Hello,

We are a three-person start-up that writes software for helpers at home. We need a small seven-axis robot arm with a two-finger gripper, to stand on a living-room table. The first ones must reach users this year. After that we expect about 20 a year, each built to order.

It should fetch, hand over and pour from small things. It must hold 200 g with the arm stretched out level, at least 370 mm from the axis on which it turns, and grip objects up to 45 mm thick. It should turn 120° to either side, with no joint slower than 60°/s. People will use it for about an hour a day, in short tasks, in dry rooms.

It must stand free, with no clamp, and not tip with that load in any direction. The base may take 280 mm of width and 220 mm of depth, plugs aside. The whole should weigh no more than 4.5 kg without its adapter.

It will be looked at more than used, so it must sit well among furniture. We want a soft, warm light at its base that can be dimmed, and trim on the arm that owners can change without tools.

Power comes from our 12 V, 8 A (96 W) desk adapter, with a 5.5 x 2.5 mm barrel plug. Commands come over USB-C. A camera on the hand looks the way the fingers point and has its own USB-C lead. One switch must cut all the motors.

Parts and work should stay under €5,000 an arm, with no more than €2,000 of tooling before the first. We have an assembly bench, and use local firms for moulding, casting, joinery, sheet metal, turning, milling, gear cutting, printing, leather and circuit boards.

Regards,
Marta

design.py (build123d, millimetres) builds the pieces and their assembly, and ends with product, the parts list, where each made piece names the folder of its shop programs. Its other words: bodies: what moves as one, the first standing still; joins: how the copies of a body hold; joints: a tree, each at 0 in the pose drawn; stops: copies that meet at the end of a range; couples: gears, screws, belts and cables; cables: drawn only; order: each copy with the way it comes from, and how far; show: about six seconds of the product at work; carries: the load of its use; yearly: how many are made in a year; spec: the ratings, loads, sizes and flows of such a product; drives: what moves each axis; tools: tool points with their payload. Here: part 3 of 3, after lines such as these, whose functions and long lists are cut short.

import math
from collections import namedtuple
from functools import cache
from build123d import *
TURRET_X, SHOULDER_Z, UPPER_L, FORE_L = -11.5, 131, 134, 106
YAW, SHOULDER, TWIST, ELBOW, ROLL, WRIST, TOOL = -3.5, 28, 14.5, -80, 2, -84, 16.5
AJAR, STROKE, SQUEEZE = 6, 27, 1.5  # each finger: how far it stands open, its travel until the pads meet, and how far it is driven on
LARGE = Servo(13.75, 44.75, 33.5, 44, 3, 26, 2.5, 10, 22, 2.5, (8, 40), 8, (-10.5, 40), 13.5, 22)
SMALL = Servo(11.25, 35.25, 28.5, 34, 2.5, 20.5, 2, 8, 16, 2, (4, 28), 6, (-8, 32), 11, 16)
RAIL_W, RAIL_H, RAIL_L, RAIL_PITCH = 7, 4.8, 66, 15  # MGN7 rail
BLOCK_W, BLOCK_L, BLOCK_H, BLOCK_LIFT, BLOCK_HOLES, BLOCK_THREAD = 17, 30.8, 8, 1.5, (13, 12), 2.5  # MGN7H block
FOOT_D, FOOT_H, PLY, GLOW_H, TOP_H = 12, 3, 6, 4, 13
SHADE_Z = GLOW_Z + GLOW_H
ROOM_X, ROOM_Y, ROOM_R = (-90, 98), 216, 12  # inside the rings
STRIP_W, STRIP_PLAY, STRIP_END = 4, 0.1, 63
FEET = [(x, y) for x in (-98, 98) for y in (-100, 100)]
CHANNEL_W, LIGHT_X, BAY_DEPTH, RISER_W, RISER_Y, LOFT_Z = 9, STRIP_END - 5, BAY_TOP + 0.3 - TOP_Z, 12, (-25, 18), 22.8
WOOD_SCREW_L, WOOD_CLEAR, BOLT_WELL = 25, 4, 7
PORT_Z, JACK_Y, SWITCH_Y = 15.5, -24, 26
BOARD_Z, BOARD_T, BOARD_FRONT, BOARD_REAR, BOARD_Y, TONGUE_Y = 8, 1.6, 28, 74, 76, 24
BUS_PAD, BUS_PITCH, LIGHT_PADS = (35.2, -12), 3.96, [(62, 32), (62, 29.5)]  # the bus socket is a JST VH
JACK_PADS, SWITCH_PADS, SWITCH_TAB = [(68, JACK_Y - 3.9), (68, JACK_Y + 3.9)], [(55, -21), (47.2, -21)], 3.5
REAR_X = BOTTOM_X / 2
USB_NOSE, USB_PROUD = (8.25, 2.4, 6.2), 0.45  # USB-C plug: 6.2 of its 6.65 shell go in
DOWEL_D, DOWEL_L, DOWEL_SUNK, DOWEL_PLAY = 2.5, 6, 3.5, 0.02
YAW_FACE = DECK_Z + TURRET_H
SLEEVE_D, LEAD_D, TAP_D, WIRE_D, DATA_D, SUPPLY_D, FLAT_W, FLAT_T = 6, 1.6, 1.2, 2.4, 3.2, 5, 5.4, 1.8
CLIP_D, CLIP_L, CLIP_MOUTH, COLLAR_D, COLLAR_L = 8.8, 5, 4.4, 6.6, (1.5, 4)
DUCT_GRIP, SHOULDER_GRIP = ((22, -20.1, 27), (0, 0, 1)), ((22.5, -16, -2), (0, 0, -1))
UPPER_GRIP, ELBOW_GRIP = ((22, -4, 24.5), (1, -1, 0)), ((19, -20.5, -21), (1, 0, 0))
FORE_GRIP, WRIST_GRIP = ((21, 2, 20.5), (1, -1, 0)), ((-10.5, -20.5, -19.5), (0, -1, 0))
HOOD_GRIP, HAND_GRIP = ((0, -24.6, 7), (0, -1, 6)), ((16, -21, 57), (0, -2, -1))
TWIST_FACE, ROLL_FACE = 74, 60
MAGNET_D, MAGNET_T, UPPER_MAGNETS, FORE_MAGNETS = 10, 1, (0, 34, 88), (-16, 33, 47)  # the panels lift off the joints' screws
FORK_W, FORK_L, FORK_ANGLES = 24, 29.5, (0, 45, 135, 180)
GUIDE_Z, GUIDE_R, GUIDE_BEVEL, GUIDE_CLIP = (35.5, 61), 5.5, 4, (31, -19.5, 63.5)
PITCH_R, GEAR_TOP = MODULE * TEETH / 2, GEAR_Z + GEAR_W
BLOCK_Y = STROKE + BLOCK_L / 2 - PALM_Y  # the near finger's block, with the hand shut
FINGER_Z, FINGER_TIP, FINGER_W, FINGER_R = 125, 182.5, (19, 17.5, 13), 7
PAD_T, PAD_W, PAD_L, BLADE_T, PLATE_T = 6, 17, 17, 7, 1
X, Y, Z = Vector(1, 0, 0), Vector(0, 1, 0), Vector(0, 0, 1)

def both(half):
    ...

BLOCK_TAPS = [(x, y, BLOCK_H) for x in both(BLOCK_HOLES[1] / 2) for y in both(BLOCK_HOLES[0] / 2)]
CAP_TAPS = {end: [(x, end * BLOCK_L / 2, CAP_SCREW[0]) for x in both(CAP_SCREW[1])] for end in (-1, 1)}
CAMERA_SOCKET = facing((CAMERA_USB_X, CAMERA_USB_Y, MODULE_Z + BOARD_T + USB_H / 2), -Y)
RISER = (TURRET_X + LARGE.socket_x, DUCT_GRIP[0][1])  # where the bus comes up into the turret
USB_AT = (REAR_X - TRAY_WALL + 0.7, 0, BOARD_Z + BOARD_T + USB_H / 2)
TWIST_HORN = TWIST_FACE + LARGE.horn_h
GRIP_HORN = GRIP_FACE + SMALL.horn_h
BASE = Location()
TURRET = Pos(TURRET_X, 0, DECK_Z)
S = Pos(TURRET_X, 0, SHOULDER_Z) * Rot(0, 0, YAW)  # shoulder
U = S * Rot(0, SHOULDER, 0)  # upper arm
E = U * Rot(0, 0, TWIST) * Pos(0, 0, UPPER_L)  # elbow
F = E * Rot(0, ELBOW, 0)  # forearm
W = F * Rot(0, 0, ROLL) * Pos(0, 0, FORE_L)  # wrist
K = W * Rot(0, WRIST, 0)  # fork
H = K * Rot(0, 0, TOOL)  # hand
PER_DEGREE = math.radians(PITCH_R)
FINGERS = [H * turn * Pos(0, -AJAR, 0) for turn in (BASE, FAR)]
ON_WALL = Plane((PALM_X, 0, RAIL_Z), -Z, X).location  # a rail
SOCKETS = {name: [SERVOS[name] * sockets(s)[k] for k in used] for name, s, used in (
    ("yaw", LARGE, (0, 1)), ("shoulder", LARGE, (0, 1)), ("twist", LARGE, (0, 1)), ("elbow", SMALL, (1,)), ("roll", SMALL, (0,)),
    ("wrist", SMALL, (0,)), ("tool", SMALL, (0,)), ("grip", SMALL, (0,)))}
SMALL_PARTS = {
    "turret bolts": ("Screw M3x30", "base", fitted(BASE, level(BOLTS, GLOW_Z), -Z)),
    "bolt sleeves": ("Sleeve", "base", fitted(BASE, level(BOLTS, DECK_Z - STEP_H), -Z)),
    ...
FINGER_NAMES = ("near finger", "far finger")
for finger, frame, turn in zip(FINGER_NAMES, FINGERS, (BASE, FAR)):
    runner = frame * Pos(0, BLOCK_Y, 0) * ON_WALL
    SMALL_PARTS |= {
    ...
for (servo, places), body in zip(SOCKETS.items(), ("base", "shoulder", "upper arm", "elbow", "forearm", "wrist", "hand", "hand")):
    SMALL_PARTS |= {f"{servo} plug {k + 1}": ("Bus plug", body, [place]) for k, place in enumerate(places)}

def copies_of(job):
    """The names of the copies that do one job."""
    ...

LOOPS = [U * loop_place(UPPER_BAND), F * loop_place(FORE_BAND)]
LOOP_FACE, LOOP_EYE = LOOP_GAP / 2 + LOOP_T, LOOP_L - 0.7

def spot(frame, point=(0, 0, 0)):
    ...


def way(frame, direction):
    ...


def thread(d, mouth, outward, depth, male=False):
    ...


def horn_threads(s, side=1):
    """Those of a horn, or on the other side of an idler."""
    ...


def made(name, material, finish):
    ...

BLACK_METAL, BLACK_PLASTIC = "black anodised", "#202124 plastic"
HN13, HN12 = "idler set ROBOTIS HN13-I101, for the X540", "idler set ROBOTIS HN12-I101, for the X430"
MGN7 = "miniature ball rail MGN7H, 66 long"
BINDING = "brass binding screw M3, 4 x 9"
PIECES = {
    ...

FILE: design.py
    "Large inner ring": {"bought": "thin ball bearing 6706, 30 x 37 x 4", "finish": "steel", "material": "steel", "grams": 3},
    "Roll outer ring": {"bought": "thin ball bearing 6705, 25 x 32 x 4", "finish": "steel", "material": "steel", "grams": 4.5},
    "Roll inner ring": {"bought": "thin ball bearing 6705, 25 x 32 x 4", "finish": "steel", "material": "steel", "grams": 2.5},
    "Large idler": {"bought": HN13, "finish": BLACK_METAL, "material": "aluminium", "grams": 4, "threads": horn_threads(LARGE, -1)},
    "Large idler cap": {"bought": HN13, "finish": BLACK_PLASTIC, "material": "acetal (POM)", "grams": 0.3},
    "Small idler": {"bought": HN12, "finish": BLACK_METAL, "material": "aluminium", "grams": 2, "threads": horn_threads(SMALL, -1)},
    "Small idler cap": {"bought": HN12, "finish": BLACK_PLASTIC, "material": "acetal (POM)", "grams": 0.2},
    "Rail": {"bought": MGN7, "finish": "blackened steel", "material": "steel", "grams": 14},
    "Rail block": {"bought": MGN7, "finish": "blackened steel", "material": "steel", "grams": 15,
                   "threads": [thread(2, p, Z, BLOCK_THREAD) for p in BLOCK_TAPS] + [thread(2, p, end * Y, 4.8) for end in (-1, 1) for p in CAP_TAPS[end]]},
    "Binding post": {"bought": BINDING + ", post", "finish": "brass", "material": "brass", "grams": 1,
                     "threads": [thread(3, (0, 0, 0.5 - 2 * LOOP_FACE), -Z, 2 * LOOP_FACE - 2.5)]},
    "Binding screw": {"bought": BINDING + ", screw", "finish": "brass", "material": "brass", "grams": 1, "threads": [thread(3, (0, 0, 0), Z, 5, True)]},
    "Camera module": {"bought": "USB camera module 1080p, 5 V 1 W, with lens", "finish": "black plastic", "material": "FR4", "grams": 9},
    "Camera plug": {"bought": "angled USB-C plug of a flat lead", "finish": "black plastic", "material": "PVC", "grams": 3},
    "Light strip": {"bought": "dotless LED strip 4 x 4, top-bending, 2700 K, 12 V 5 W", "finish": "#fff1d6 plastic", "material": "PVC", "grams": 10},
    "Bus plug": {"bought": "JST EH plug, 3 pins, keyed", "finish": "black plastic", "material": "PA6", "grams": 0.3},
    "USB socket": {"bought": "USB-C receptacle, 16 pins", "finish": "steel", "material": "steel", "grams": 0.5},
    "USB plug": {"bought": "USB-C plug of the data lead", "finish": "black plastic", "material": "PVC", "grams": 4},
    "Supply plug": {"bought": "barrel plug 5.5 x 2.5 of the 12 V 8 A adapter", "finish": "black plastic", "material": "PVC", "grams": 5},
    "Supply jack": {"bought": "panel power jack 5.5 x 2.5, 10 A, M8x1 bush", "finish": "nickel", "material": "brass", "grams": 4,
                    "threads": [{"male": True, "d": 8, "pitch": 1, "from": [0, 0, 0], "to": [0, 0, -8]}]},
    "Jack nut": {"bought": "ISO4035 M8x1"}, "Stop switch": {"bought": "SWITCH rocker"},
    "Foot": {"bought": f"FOOT {FOOT_D}x{FOOT_H}"}, "Wood screw": {"bought": f"WOOD 3x{WOOD_SCREW_L}"}, "Nut M2.5": {"bought": "ISO4032 M2.5"},
    "Tapping screw short": {"bought": "TAPPING 2.2x6.5"}, "Tapping screw long": {"bought": "TAPPING 2.2x9.5"},
    "Insert M2": {"bought": "INSERT M2x4"}, "Magnet": {"bought": f"MAGNET {MAGNET_D}x{MAGNET_T}"},
    "Sleeve": {"bought": "aluminium spacer sleeve 6 x 3.2 x 10", "finish": "aluminium", "material": "aluminium", "grams": 0.55},
    "Screw M2x20": {"bought": "ISO4762 M2x20"}, "Screw M3x8": {"bought": "ISO4762 M3x8"}, "Screw M3x30": {"bought": "ISO4762 M3x30"},
    "Screw M4x12": {"bought": "ISO10642 M4x12"}, "Washer": {"bought": "ISO7089 M2.5"}, "Dowel": {"bought": f"ISO2338 {DOWEL_D}x{DOWEL_L}"},
    "Black screw M2.5x8": {"bought": "ISO7380 M2.5x8", "finish": "blackened steel"},
    **{f"Screw M2x{n}": {"bought": f"ISO7045 M2x{n}", "finish": "stainless steel"} for n in (4, 6, 8)},
    **{f"Screw M2.5x{n}": {"bought": f"ISO7380 M2.5x{n}", "finish": "stainless steel"} for n in (3, 4, 5, 6, 8, 10, 12, 22)},
    **{f"Brass screw M2.5x{n}": {"bought": f"ISO7380 M2.5x{n}", "finish": "brass"} for n in (4, 5, 6)},
}
for name in ("Turret", "Yaw ring", "Yaw hub", "Twist hub", "Roll hub", "Twist housing", "Roll housing"):
    PIECES |= made(name, "aluminium 6061-T6", BLACK_METAL)
for name in ("Deck plate", "Large bracket", "Small bracket", "Upper plate", "Forearm plate", "Wrist fork", "Hand plate"):
    PIECES |= made(name, "aluminium 5052-H32", BLACK_METAL)
for name in ("Port tray", "Turret cover", "Upper band", "Forearm band", "Upper carrier", "Forearm carrier", "Shoulder cover", "Elbow cover",
             "Wrist clip", "Wrist hood", "Hand guide", "Palm", "Finger", "Finger shell", "Camera back", "Camera housing"):
    PIECES |= made(name, "PA12", BLACK_PLASTIC)


def two(*names):
    return [f"{name}-{k}" for name in names for k in (1, 2)]


BODIES = {
    "base": [],
    "shoulder": ["Large horn-1", "Large inner ring-1", "Yaw hub-1", "Large bracket-1", "Large servo-2", "Large idler cap-1", "Shoulder cover-1"],
    "upper arm": ["Large horn-2", "Large idler-1", "Twist housing-1", "Large servo-3", "Large outer ring-2", "Upper band-1",
                  "Cable loop-1", "Binding post-1", "Binding screw-1", *two("Upper plate", "Upper carrier", "Upper panel")],
    "elbow": ["Large horn-3", "Large inner ring-2", "Twist hub-1", "Small bracket-1", "Pitch servo-1", "Small idler cap-1", "Elbow cover-1"],
    "forearm": ["Pitch horn-1", "Small idler-1", "Roll housing-1", "Roll servo-1", "Roll outer ring-1", "Forearm band-1",
                "Cable loop-2", "Binding post-2", "Binding screw-2", *two("Forearm plate", "Forearm carrier", "Forearm panel")],
    "wrist": ["Roll horn-1", "Roll inner ring-1", "Roll hub-1", "Small bracket-2", "Pitch servo-2", "Small idler cap-2", "Wrist clip-1"],
    "fork": ["Pitch horn-2", "Small idler-2", "Wrist fork-1", "Wrist hood-1", "Roll horn-2"],
    "hand": ["Roll servo-2", "Grip servo-1", "Hand guide-1", "Palm-1", "Camera back-1", "Camera module-1", "Camera housing-1", "Camera plug-1",
             *two("Hand plate", "Rail")],
    "pinion": ["Grip horn-1", "Pinion-1"],
    **{finger: [f"{name}-{k + 1}" for name in ("Rail block", "Finger", "Finger plate", "Finger shell", "Finger pad")]
       for k, finger in enumerate(FINGER_NAMES)},
}
for job, (_, body, _) in SMALL_PARTS.items():
    BODIES[body] += copies_of(job)

# name, the bodies it joins, frame and direction of its axis, pose, limits from the upright arm, case, horn, lasting and stall N m, degrees a second
# Lasting torque is counted as a third of stall, which isn't proven. Stretched level with 200 g, the shoulder gives 2.83 N m (27 % of stall),
#   the wrist 0.64 and the elbow 1.38, just inside that third; if only a fifth lasts, shoulder and elbow are over it.
# The limits are the controller's. Backward, the twist servo's band meets the turret's rear block at 81 degrees; with the arm turned
#   60 degrees aside the shoulder is free to 90, which one range can't say
# Upward, the hand's guide meets the forearm's servo at 98 degrees; at 95 it clears carriers, panels and leather loop at every roll of forearm and tool.
Axle = namedtuple("Axle", "name on moves frame direction pose limits case horn rated peak speed")
AXES = [
    Axle("yaw", "base", "shoulder", S * Pos(0, 0, YAW_FACE - SHOULDER_Z), Z, YAW, (-135, 135), "Large servo-1", "Large horn-1", 3.5, 10.6, 90),
    Axle("shoulder", "shoulder", "upper arm", S, Y, SHOULDER, (-90, 75), "Large servo-2", "Large horn-2", 3.5, 10.6, 60),
    Axle("twist", "upper arm", "elbow", U * Pos(0, 0, TWIST_HORN), Z, TWIST, (-90, 90), "Large servo-3", "Large horn-3", 3.5, 10.6, 90),
    Axle("elbow", "elbow", "forearm", E, Y, ELBOW, (-110, 75), "Pitch servo-1", "Pitch horn-1", 1.4, 4.1, 90),
    Axle("roll", "forearm", "wrist", F * Pos(0, 0, ROLL_FACE + SMALL.horn_h), Z, ROLL, (-90, 90), "Roll servo-1", "Roll horn-1", 1.4, 4.1, 120),
    Axle("wrist", "wrist", "fork", W, Y, WRIST, (-100, 95), "Pitch servo-2", "Pitch horn-2", 1.4, 4.1, 120),
    Axle("tool", "fork", "hand", K * Pos(0, 0, FORK_L), Z, TOOL, (-90, 90), "Roll servo-2", "Roll horn-2", 1.4, 4.1, 120),
    Axle("grip", "hand", "pinion", H * Pos(0, 0, GRIP_HORN), -Z, AJAR / PER_DEGREE, (-SQUEEZE / PER_DEGREE, STROKE / PER_DEGREE), "Grip servo-1", "Grip horn-1", 0.5, 1.5, 120),
]


def put(copies, frame, direction, travel=30):
    return {"put": [copies] if isinstance(copies, str) else copies, "from": way(frame, direction), "travel": travel}

def fit(*jobs):
    """Small parts go in along their own axes."""
    return [put(copies_of(job), SMALL_PARTS[job][2][0], Z, 32 if "bolts" in job or job in ("stack", "twist horn", "pinion") else 16) for job in jobs]


def fit_sides(*jobs):
    return fit(*[f"{job}, {name}" for job in jobs for name in ("near", "far")])


def group(name, first, steps, frame, direction, travel):
    """Built aside, then brought in as one."""
    return [{"group": name, "steps": [{"put": first}, *steps]}, put(f"@{name}", frame, direction, travel)]


def plugs(servo):
    return fit(*[f"{servo} plug {k + 1}" for k in range(len(SOCKETS[servo]))])


def pitch_unit(name, case, horn, idler, k, link):
    steps = [*plugs(name), put([f"{idler}-{k}", f"{idler} cap-{k}"], link, -Y, 15)]
    return group(f"{name} unit", [case, horn], steps, link, Z, 40) + fit_sides(f"{name} servo")


def link_frame(name, joint, plate, housing_copy, servo, rings, hub_copy, link):
    steps = [put(servo, link, -Z, 60), put(rings, link, Z, 15), put(hub_copy, link, Z, 20), *plugs(name)]
    servo_screws = [f"{name} washers"] * (name == "roll") + [f"{name} servo"]
    return [put(f"{plate}-2", link, Y, 15), *fit(f"{joint} horn, far"), *group(f"{name} unit", [housing_copy], steps, link, -Y, 70),
            *fit(f"{name} housing, far"), put(f"{plate}-1", link, -Y, 15), *fit(f"{joint} horn, near", f"{name} housing, near"), *fit_sides(*servo_screws)]


def dressing(name, k, link):
    """A link's band with its loop, its carriers, and last its panels."""
    title = name.capitalize()
    steps = [put(f"Cable loop-{k}", LOOPS[k - 1], X, 25), put(f"Binding post-{k}", link, -Y, 15), put(f"Binding screw-{k}", link, Y, 12)]
    out = group(f"{name} band", [f"{title} band-1"], steps, link, X, 30) + fit_sides(f"{name} band")
    for n, (where, direction) in enumerate((("near", -Y), ("far", Y)), 1):
        out += [*group(f"{name} carrier, {where}", [f"{title} carrier-{n}"], fit(f"{name} carrier magnets, {where}"), link, direction, 15),
                put(copies_of(f"{name} nut, {where}"), link, -X, 25), *fit(f"{name} carrier, {where}", f"{name} bolt, {where}"),
                *group(f"{name} panel, {where}", [f"{title} panel-{n}"], [put(copies_of(f"{name} panel magnets, {where}"), link, -direction, 10)], link, direction, 15)]
    return out


def finger_unit(k, finger):
    """Finger and rail go onto the palm as one, the rack into mesh from the side."""
    frame = FINGERS[k - 1]
    steps = [put(f"Finger plate-{k}", frame, -Y, 10), put(f"Finger shell-{k}", frame, -Y, 15), *fit(f"{finger} shell"), put(f"Finger pad-{k}", frame, Y, 10),
             *group(f"{finger} rail", [f"Rail-{k}", f"Rail block-{k}"], fit(f"{finger} outer cap", f"{finger} inner cap"), frame, -Z, 30), *fit(f"{finger} block")]
    return group(finger, [f"Finger-{k}"], steps, frame, X, 60) + fit(f"{finger} rail")


# Machine screws go in with medium threadlocker, those of the yaw, twist and roll servos last, once the hub has centred the servo in its bearing.
# Each horn is centred before its link goes on, with its index mark along the link; each servo's zero is stored once, with the arm upright against a square.
# The loom comes finished, with the two small idler sets threaded on. It is laid in as the arm grows, through open slots, notches and clips,
#   and its plugs pass the riser and the hand plate's window; the order has only the plugs
ORDER = [
    {"put": ["Plinth top-1"]}, put("Deck plate-1", BASE, Z),
    *group("turret", ["Turret-1"], [
        *fit("ring dowels"), put(["Large servo-1", "Large horn-1"], BASE, Z, 60), put("Yaw ring-1", BASE, Z), *fit("yaw ring"),
        put(["Large outer ring-1", "Large inner ring-1"], BASE, Z), put("Yaw hub-1", BASE, Z), *fit_sides("yaw servo"), *plugs("yaw"),
        put("Turret cover-1", BASE, X, 50), *fit_sides("turret cover")], BASE, Z, 30),
    *fit("bolt sleeves"), put("Ballast-1", BASE, -Z), *fit("turret bolts"), put(two("Shade"), BASE, -Z), put("Diffuser-1", BASE, -Z),
    *group("bottom", ["Bottom board-1"], [put("Light strip-1", BASE, Z)], BASE, -Z, 30), *fit("bottom", "stack"),
    *group("tray", ["Port tray-1"], [
        *group("board", ["Bus board-1"], [put("USB socket-1", BASE, Z, 10)], BASE, -X + Z, 20), *fit("board"),
        put("Supply jack-1", BASE, X, 20), put("Jack nut-1", BASE, -X, 12), put("Stop switch-1", BASE, X, 25)], BASE, -Z, 30),
    *fit("tray"), put([f"Foot-{k + 1}" for k in range(len(FEET))], BASE, -Z, 10),
    put("Large bracket-1", S, Z), *fit("yaw horn"), *pitch_unit("shoulder", "Large servo-2", "Large horn-2", "Large idler", 1, S),
    put("Shoulder cover-1", S, Z, 70), *fit("shoulder cover"),
    *link_frame("twist", "shoulder", "Upper plate", "Twist housing-1", ["Large servo-3", "Large horn-3"], ["Large outer ring-2", "Large inner ring-2"], "Twist hub-1", U),
    put("Small bracket-1", E, Z), *fit("twist horn"), *pitch_unit("elbow", "Pitch servo-1", "Pitch horn-1", "Small idler", 1, E),
    put("Elbow cover-1", E, Z, 70), *fit("elbow cover"),
    *link_frame("roll", "elbow", "Forearm plate", "Roll housing-1", ["Roll servo-1", "Roll horn-1"], ["Roll outer ring-1", "Roll inner ring-1"], "Roll hub-1", F),
    put("Small bracket-2", W, Z), *fit("roll horn"), *pitch_unit("wrist", "Pitch servo-2", "Pitch horn-2", "Small idler", 2, W), *fit("wrist case"),
    put("Wrist clip-1", W, -X, 15), *fit("wrist clip"),
    *group("fork", ["Roll servo-2", "Roll horn-2"], [put("Wrist fork-1", K, -Z, 20), *fit("tool horn")], K, Z, 50),
    *fit_sides("wrist horn"), put("Wrist hood-1", K, -Y, 15), *fit("hood"),
    put("Hand plate-2", H, Y, 15), *plugs("tool"), *group("grip unit", ["Grip servo-1", "Grip horn-1"], plugs("grip"), H, Z, 40),
    put("Hand plate-1", H, -Y, 15), *fit_sides("hand plate", "hand heel"), put("Hand guide-1", H, X, 20), *fit_sides("hand guide"),
    *group("palm", ["Palm-1"], fit(*[f"{finger} rail inserts" for finger in FINGER_NAMES]), H, Z, 30), *fit_sides("palm"),
    put("Pinion-1", H, Z), *fit("pinion"), *finger_unit(1, "near finger"), *finger_unit(2, "far finger"),
    *group("camera", ["Camera back-1"], [put("Camera module-1", H, Z), *fit("camera module"), put("Camera housing-1", H, Z), *fit("camera housing")], H, X, 30),
    *fit("camera foot"), put("Camera plug-1", H, -Y, 15),
    *dressing("upper", 1, U), *dressing("forearm", 2, F), put(["USB plug-1", "Supply plug-1"], BASE, X, 20),
]


def magnet_joins(link, k, where):
    """Three pairs pull with about 10 N on a panel of 8 g, and hold it against 5 N at any edge; the carrier's rim locates it."""
    for fixed, free in zip(*[copies_of(f"{link} {piece} magnets, {where}") for piece in ("carrier", "panel")]):
        yield from ([fixed, f"{link.capitalize()} carrier-{k}", "glue"], [free, f"{link.capitalize()} panel-{k}", "glue"], [free, fixed, "magnet"])


# Both rings of each thin bearing slide in against a shoulder and are bonded with retaining compound (Loctite 648, with activator on the bare aluminium),
#   so that the bearing takes tilting loads warm or cold, and no press closes its play.
JOINS = [
    ["Large outer ring-1", "Yaw ring-1", "glue"], ["Large inner ring-1", "Yaw hub-1", "glue"],
    ["Large outer ring-2", "Twist housing-1", "glue"], ["Large inner ring-2", "Twist hub-1", "glue"],
    ["Roll outer ring-1", "Roll housing-1", "glue"], ["Roll inner ring-1", "Roll hub-1", "glue"],
    *[[copy, "Turret-1", "press"] for copy in copies_of("ring dowels")],
    ["Large idler cap-1", "Large servo-2", "snap"], *[[f"Small idler cap-{k}", f"Pitch servo-{k}", "snap"] for k in (1, 2)],
    *[join for link in ("upper", "forearm") for k, where in enumerate(("near", "far"), 1) for join in magnet_joins(link, k, where)],
    *[[f"Finger pad-{k}", f"Finger-{k}", "glue"] for k in (1, 2)],
    *[[f"Foot-{k + 1}", "Bottom board-1", "glue"] for k in range(len(FEET))],
    *[[copy, "Palm-1", "press"] for finger in FINGER_NAMES for copy in copies_of(f"{finger} rail inserts")],
    *[[copies_of(f"{a.name} plug {k + 1}")[0], a.case, "press"] for a in AXES for k in range(len(SOCKETS[a.name]))],
    ["Light strip-1", "Bottom board-1", "glue"], ["USB socket-1", "Bus board-1", "solder"], ["Stop switch-1", "Port tray-1", "snap"],
    ["USB plug-1", "USB socket-1", "press"], ["Supply plug-1", "Supply jack-1", "press"], ["Camera plug-1", "Camera module-1", "press"],
]

FRAMES = {"base": BASE, "shoulder": S, "upper arm": U, "elbow": E, "forearm": F, "wrist": W, "fork": K, "hand": H}


def on(body, *points, frame=None):
    """Points of a cable in a link's coordinates: x, y, z, and the cable's direction where that is given."""
    frame = frame or FRAMES[body]
    return [(body, Vector(spot(frame, p[:3])), Vector(way(frame, p[3])) if p[3:] else None) for p in points]


def smooth(points):
    """Where no direction is given, the cable runs smoothly between its neighbours."""
    for k, (body, at, direction) in enumerate(points):
        if direction is None:
            back, ahead = at - points[k - 1][1], points[k + 1][1] - at
            direction = back.normalized() * ahead.length + ahead.normalized() * back.length
        yield body, at, direction.normalized()


def cable(d, finish, points):
    return {"d": d, "finish": finish, "through": [[body, [round(v, 3) for v in at], [round(v, 4) for v in to]] for body, at, to in smooth(points)]}


def lead(*points):
    """The bus's trunk: three cores, bundled."""
    cores, out, last = [[], [], []], None, None
    for body, at, to in smooth(points):
        out = Plane(at, z_dir=to).x_dir if out is None else out - (last + to) * (out.dot(to) / (1.001 + last.dot(to)))
        out, last = (out - to * out.dot(to)).normalized(), to
        for k, core in enumerate(cores):
            core.append((body, at + out.rotate(Axis((0, 0, 0), to), 120 * k) * LEAD_D / math.sqrt(3), to))
    return [cable(LEAD_D, "black rubber", core) for core in cores]


def tap(servo, k, *points):
    """A thin lead, drawn as one round cable, from its splice in the trunk to the back of a servo's plug."""
    body = SMALL_PARTS[f"{servo} plug {k}"][1]
    return cable(TAP_D, "black rubber", [*points, *on(body, (0, 0, 0, -Z), frame=SOCKETS[servo][k - 1])])


GRIPS = {"duct": ("base", TURRET, DUCT_GRIP), "shoulder": ("shoulder", S, SHOULDER_GRIP), "upper band": ("upper arm", U, UPPER_GRIP), "elbow": ("elbow", E, ELBOW_GRIP),
         "forearm band": ("forearm", F, FORE_GRIP), "wrist": ("wrist", W, WRIST_GRIP), "hood": ("fork", K, HOOD_GRIP), "hand": ("hand", H, HAND_GRIP)}


def in_clip(name, sense, *distances):
    """Points on a clip's axis, counted from its inner end, for a cable that runs toward the loop (1) or away from it (-1); by default the sleeve's end."""
    body, frame, (at, toward) = GRIPS[name]
    toward = Vector(toward).normalized()
    return on(body, *[(*(Vector(at) + toward * far), toward * sense) for far in distances or (-COLLAR_L[0],)], frame=frame)


def sleeved(first, loop, last):
    """A free loop of the trunk in its braided sleeve, from one clip to another, with the collars that keep it from sliding in them."""
    collars = [in_clip(name, 1, *ends) for name in (first, last) for ends in ((-COLLAR_L[0], 0), (CLIP_L, CLIP_L + COLLAR_L[1]))]
    sleeve = in_clip(first, 1, -COLLAR_L[0], CLIP_L) + loop + in_clip(last, -1, CLIP_L, -COLLAR_L[0])
    return [cable(SLEEVE_D, "black fabric", sleeve), *[cable(COLLAR_D, "black rubber", collar) for collar in collars]]


def through_idler(joint, link):
    """From under a servo's cable cover, out along its axis."""
    return on(joint, (0, -12.3, -9, Z), (0, -12.3, -6, Z)) + on(link, (0, -18.3, 0, -Y))


def flat_lead(*stretches):
    """A flat lead, as strands side by side; each stretch is its points and the direction of the lead's width."""
    widths = [Vector(across) for points, across in stretches for _ in points]
    line = list(smooth([point for points, _ in stretches for point in points]))
    return [cable(FLAT_T, "black rubber", [(body, at + (across - to * across.dot(to)).normalized() * aside, to) for (body, at, to), across in zip(line, widths)])
            for aside in (0, *both((FLAT_W - FLAT_T) / 2))]


def board_wire(d, pad, *points):
    """From a terminal on the board."""
    return cable(d, "black rubber", on("base", (*pad, BOARD_Z + BOARD_T, Z), *points))


TRUNK_FOOT = (RISER[0] + 8.5, RISER[1] + 1.5, LOFT_Z, -X)  # the splice of the yaw servo's taps
SHOULDER_TAPS = in_clip("shoulder", -1) + on("shoulder", (19.5, -19.6, 4.2, (-5, -6, 0)), (16.5, -23.2, -0.5, -Z))
STRIP_Y = ROOM_Y / 2 - STRIP_PLAY - STRIP_W / 2
# Rails: 12 V, 8 A from the desk adapter through jack, 8 A fuse and polarity guard to the bulk capacitors, the light (0.4 A, fused at 0.75 A)
#   and the stop switch; 12 V bus behind the stop switch, which cuts all eight drives and closes onto none of the board's capacitors;
#   5 V, 50 mA from the board's regulator for bus interface and dimmer; 5 V, 0.2 A for the camera by its own lead.
# Each servo holds its motor, driver and magnetic encoder, and has no brake: without power the arm sinks against its gears.
# The loom's trunk, three AWG 18 cores (12 V, ground, data) on a JST VH plug, runs unbroken from the board to the hand. Both bear 10 A, more than the fuse.
# No servo's current passes another's plug: each has its own tap of AWG 22 with a JST EH plug of 3 A, a large servo two.
#   Stall is 2.3 A for a small servo (1.4 A at the gripper), and 4.4 A for a large one, 2.2 A a plug.
# Holding 200 g level takes 1.4 A from the bus, and motion 2.5 A. The controller shares 7 A among the servos' current limits,
#   so that shoulder and elbow can give their peaks together (6.7 A); each servo's overload cut-out ends a stall.
# Each loop is long enough for its joint's whole range with bends of three diameters: 170 at yaw, 180 at twist, 170 at roll, 120 at the tool.
CABLES = [
    cable(SUPPLY_D, "black rubber", on("base", (REAR_X + 28, JACK_Y, PORT_Z, X), (180, -24, 16), (222, -48, 15), (236, -115, 11), (230, -185, SUPPLY_D / 2, -Y))),
    cable(DATA_D, "black rubber", on("base", (USB_AT[0] + USB_PROUD + 24, 0, USB_AT[2], X), (158, 30, 14), (195, 42, 24), (232, 42, 30), (259, 42, 21), (276, 56, DATA_D / 2, X + 2 * Y))),
    *[board_wire(WIRE_D, (x, y), (x + 9, (y + JACK_Y) / 2, PORT_Z + 2.5, X), (REAR_X - 13, (y + JACK_Y) / 2, PORT_Z + 2, X)) for x, y in JACK_PADS],
    *[board_wire(WIRE_D, (x, y), (x + 6, y + 8, 19.5), (x + 11, SWITCH_Y + tab - 12, 18), (REAR_X - 17, SWITCH_Y + tab, PORT_Z, X))
      for (x, y), tab in zip(SWITCH_PADS, both(SWITCH_TAB))],
    # The light's wires and the bus lie in a loop under the lid of the bay, so that the tray can be lowered and unplugged
    *[board_wire(LEAD_D, (x, y), (x, y, 15.5, Z), (x - 8, y - 3, LOFT_Z), (44, 24 + lane, LOFT_Z, -X), (37 + lane, 31, LOFT_Z, Y), (44, 38 - lane, LOFT_Z, X),
                 (LIGHT_X - 7, 38 - lane, LOFT_Z, X), (LIGHT_X + lane, 45, LOFT_Z, Y), (LIGHT_X + lane, STRIP_Y - 5.5, LOFT_Z, Y),
                 (LIGHT_X + lane, STRIP_Y, LOFT_Z - 5.5, -Z), (LIGHT_X + lane, STRIP_Y, SHADE_Z, -Z)) for (x, y), lane in zip(LIGHT_PADS, (1, -1))],
    *lead(*on("base", (*BUS_PAD, 14, -Y), (BUS_PAD[0], -29, 14, -Y), (41.5, -37, 18.5, (5, 0, 4)), (48, -29, LOFT_Z, Y), (48, 2, LOFT_Z, Y), (38, 12, LOFT_Z, -X),
              (28, 2, LOFT_Z, -Y), (28, RISER[1] + 7, LOFT_Z, -Y), (21, RISER[1], LOFT_Z, -X), (RISER[0] + 7, RISER[1], LOFT_Z, -X), (*RISER, LOFT_Z + 7, Z)), *in_clip("duct", 1)),
    *[tap("yaw", k, *on("base", TRUNK_FOOT, *points, (RISER[0], y, 30, Z)))
      for k, y, points in ((1, -13, []), (2, 13, [(RISER[0], -10, LOFT_Z, Y), (RISER[0], 6, LOFT_Z, Y)]))],
    # The yaw loop bows out to the near side, clear of the twist servo's tail and of the rest; it hangs from an upright clip, so that it bends
    #   alike at both ends of the range
    *sleeved("duct", on("base", (16, -26, 48, (-1, -1, 1)), (3, -41, 51, (-5, -10, -3)), (3, -60, 49, (1, -2, 0)), (17, -72, 54, (4, -1, 2)), frame=TURRET)
             + on("shoulder", (38, -65, -36, (9, 10, 5)), (43, -45, -30, (-1, 9, 1)), (31, -24, -26, (-7, 7, 5))), "shoulder"),
    tap("shoulder", 1, *SHOULDER_TAPS, *on("shoulder", (15, -23.2, -13), (13.5, -20.5, -20.8))),
    tap("shoulder", 2, *SHOULDER_TAPS, *on("shoulder", (16.5, -23.2, -14, -Z), (9, -19.5, -22, -X), (-9, -19.5, -22, -X))),
    *lead(*in_clip("shoulder", -1), *on("upper arm", (13, -17.5, 21), (1, -13, 26.5), (-6, 3, 26.8, Y), (4, 15, 26.5, X), (14, 7, 25.2)), *in_clip("upper band", 1)),
    tap("twist", 1, *in_clip("upper band", -1), *on("upper arm", (16.5, -1.7, 24.5), (12.5, -7.5, 24.5, -Y), (17.5, -13, 25.5, X), (22, -13, 31, Z))),
    tap("twist", 2, *in_clip("upper band", -1), *on("upper arm", (19, 4, 24.8), (22, 13, 33.5, Z))),
    *sleeved("upper band", on("upper arm", (44, -24, 28, (9, -4, 5)), (65, -22, 50, (7, 6, 9)), (84, 0, 76, (5, 7, 10))) + on("elbow", (81, -12, -36, (-2, 1, 3)), (43, -16, -22, (-9, -4, 0))), "elbow"),
    # At elbow and wrist the trunk passes the idler's fixed cap, and twists freely from the clip before it to the link behind it
    *lead(*in_clip("elbow", -1), *on("elbow", (11.8, -17.8, -19.8), (5.5, -12.8, -16.5)), *through_idler("elbow", "forearm"),
          *on("forearm", (3, -24.7, 5.8, (1, 0, 2)), (7.8, -24.7, 15, (1, 0, 2)), (11.3, -18, 20.8, Y), (8.5, -2.5, 20.5, Y), (15, 5.1, 20.5, X)), *in_clip("forearm band", 1)),
    tap("elbow", 1, *on("elbow", (5.5, -13.8, -17.5, -X), (-6.5, -14.5, -16, -X))),
    tap("roll", 1, *on("forearm", (11.3, -18, 20.8, Y), (15, -11.5, 26.5))),
    *sleeved("forearm band", on("forearm", (31, -35, 17, (-1, -5, 2)), (25, -61, 36, (-3, -8, 7))) + on("wrist", (20, -68, -63, (-3, -7, 9)), (1, -72, -31, (-10, 7, 8))), "wrist"),
    *lead(*in_clip("wrist", -1), *on("wrist", (-5, -12.8, -16.8, (9, 0, 5))), *through_idler("wrist", "fork"), *in_clip("hood", 1)),
    tap("wrist", 1, *on("wrist", (-5, -13.5, -17.5, X), (6.5, -14.5, -16, X))),
    *sleeved("hood", on("fork", (-4, -34, 29, (-2, -6, 5)), (-1, -55, 37, (7, -10, 3)), (14, -63, 44, (2, 0, 1))) + on("hand", (12, -61, 50, (9, 7, 2)), (20, -45, 51, Y)), "hand"),
    tap("tool", 1, *in_clip("hand", -1), *on("hand", (16, -5, 63, Y), (16, 6.5, 63, Y))),
    tap("grip", 1, *in_clip("hand", -1), *on("hand", (16, -10.5, 68, Z))),
    *flat_lead((on("hand", (0, -13, USB_PROUD + 3.4, -Y), frame=H * CAMERA_SOCKET)
                + on("hand", (35, -27, 81), *[(*GUIDE_CLIP[:2], GUIDE_CLIP[2] + z, -Z) for z in (3, -3)], (33, -22, 31)), way(H, X)),
               (on("wrist", (31, -14, 15)) + on("forearm", (LOOP_EYE, 8, 0, -Y), (LOOP_EYE, -8, 0, -Y), frame=LOOPS[1]) + on("forearm", (36, -11, -6)), way(F, Y)),
               (on("upper arm", (39, -10, 124)) + on("upper arm", (LOOP_EYE, 8, 0, -Y), (LOOP_EYE, -8, 0, -Y), frame=LOOPS[0])
                + on("base", (86, -20, 108), (150, -32, 83), (222, -46, 58), (268, -54, 34), (325, -64, FLAT_T / 2, X)), Y)),
]

SHUT, OPEN = -(AJAR + SQUEEZE) / PER_DEGREE, (STROKE - AJAR) / PER_DEGREE
STALL_GRIP = 1000 * AXES[-1].peak / PITCH_R / 2  # newtons on each finger
product = {
    "name": "Desktop servo robot arm",
    "yearly": 20,
    "pieces": PIECES,
    "bodies": BODIES,
    "joins": JOINS,
    "joints": [
        *[{"name": a.name, "type": "hinge", "on": a.on, "moves": a.moves, "at": spot(a.frame), "axis": way(a.frame, a.direction),
           "range": [limit - a.pose for limit in a.limits]} for a in AXES],
        *[{"name": finger, "type": "slide", "on": "hand", "moves": finger, "at": spot(frame * Pos(0, BLOCK_Y, 0) * ON_WALL, (0, 0, RAIL_H / 2)),
           "axis": way(frame, -Y), "range": [-AJAR - SQUEEZE, STROKE - AJAR]} for finger, frame in zip(FINGER_NAMES, FINGERS)],
    ],
    "couples": [{"follows": finger, "drive": "grip", "ratio": PER_DEGREE, "between": [f"Finger-{k}", "Pinion-1"]} for k, finger in enumerate(FINGER_NAMES, 1)],
    "stops": [{"joint": "grip", "at": SHUT, "between": two("Finger")}, {"joint": "grip", "at": OPEN, "between": ["Rail block-1", "Palm-1"]}],
    "drives": [{"joint": a.name, "by": [a.case, a.horn], "rated": a.rated, "peak": a.peak, "speed": a.speed, "brake": False} for a in AXES],
    "tools": [{"on": "Palm-1", "at": spot(H, (0, 0, FINGER_TIP - PAD_L / 2)), "payload_kg": 0.2}],
    "carries": [{"on": two("Finger pad"), "newtons": 2}],
    "cables": CABLES,
    "order": ORDER,
    "show": [
        {"light": True, "seconds": 0.3},
        {"move": {"yaw": 45, "shoulder": -45, "twist": -14, "elbow": 10, "wrist": 5, "tool": -16, "grip": OPEN}, "seconds": 1.3},
        {"move": {"shoulder": -60, "elbow": -2, "wrist": 20}, "seconds": 0.8},
        {"move": {"grip": 10}, "seconds": 0.6},
        {"move": {"yaw": -50, "shoulder": -25, "twist": -35, "elbow": 25, "roll": 35, "wrist": 50}, "seconds": 1.5},
        {"move": {"roll": -25, "tool": 70}, "seconds": 0.9},
        {"move": {a.name: 0 for a in AXES}, "seconds": 1.3},
    ],
    "spec": {"grams": 3500, "volts": 12, "watts": 96,
             "loads": [{"joint": "grip", "newton_metres": AXES[-1].peak},
                       *[{"on": f"Finger-{k}", "newtons": round(STALL_GRIP), "way": way(frame, -Y), "at": spot(frame, (0, -PAD_T, FINGER_TIP - PAD_L / 2))}
                         for k, frame in enumerate(FINGERS, 1)]],
             "work": [{"drive": "grip", "by": "motor", "out": finger, "travel": STROKE, "newtons": 15, "rated": 500} for finger in FINGER_NAMES]},
}
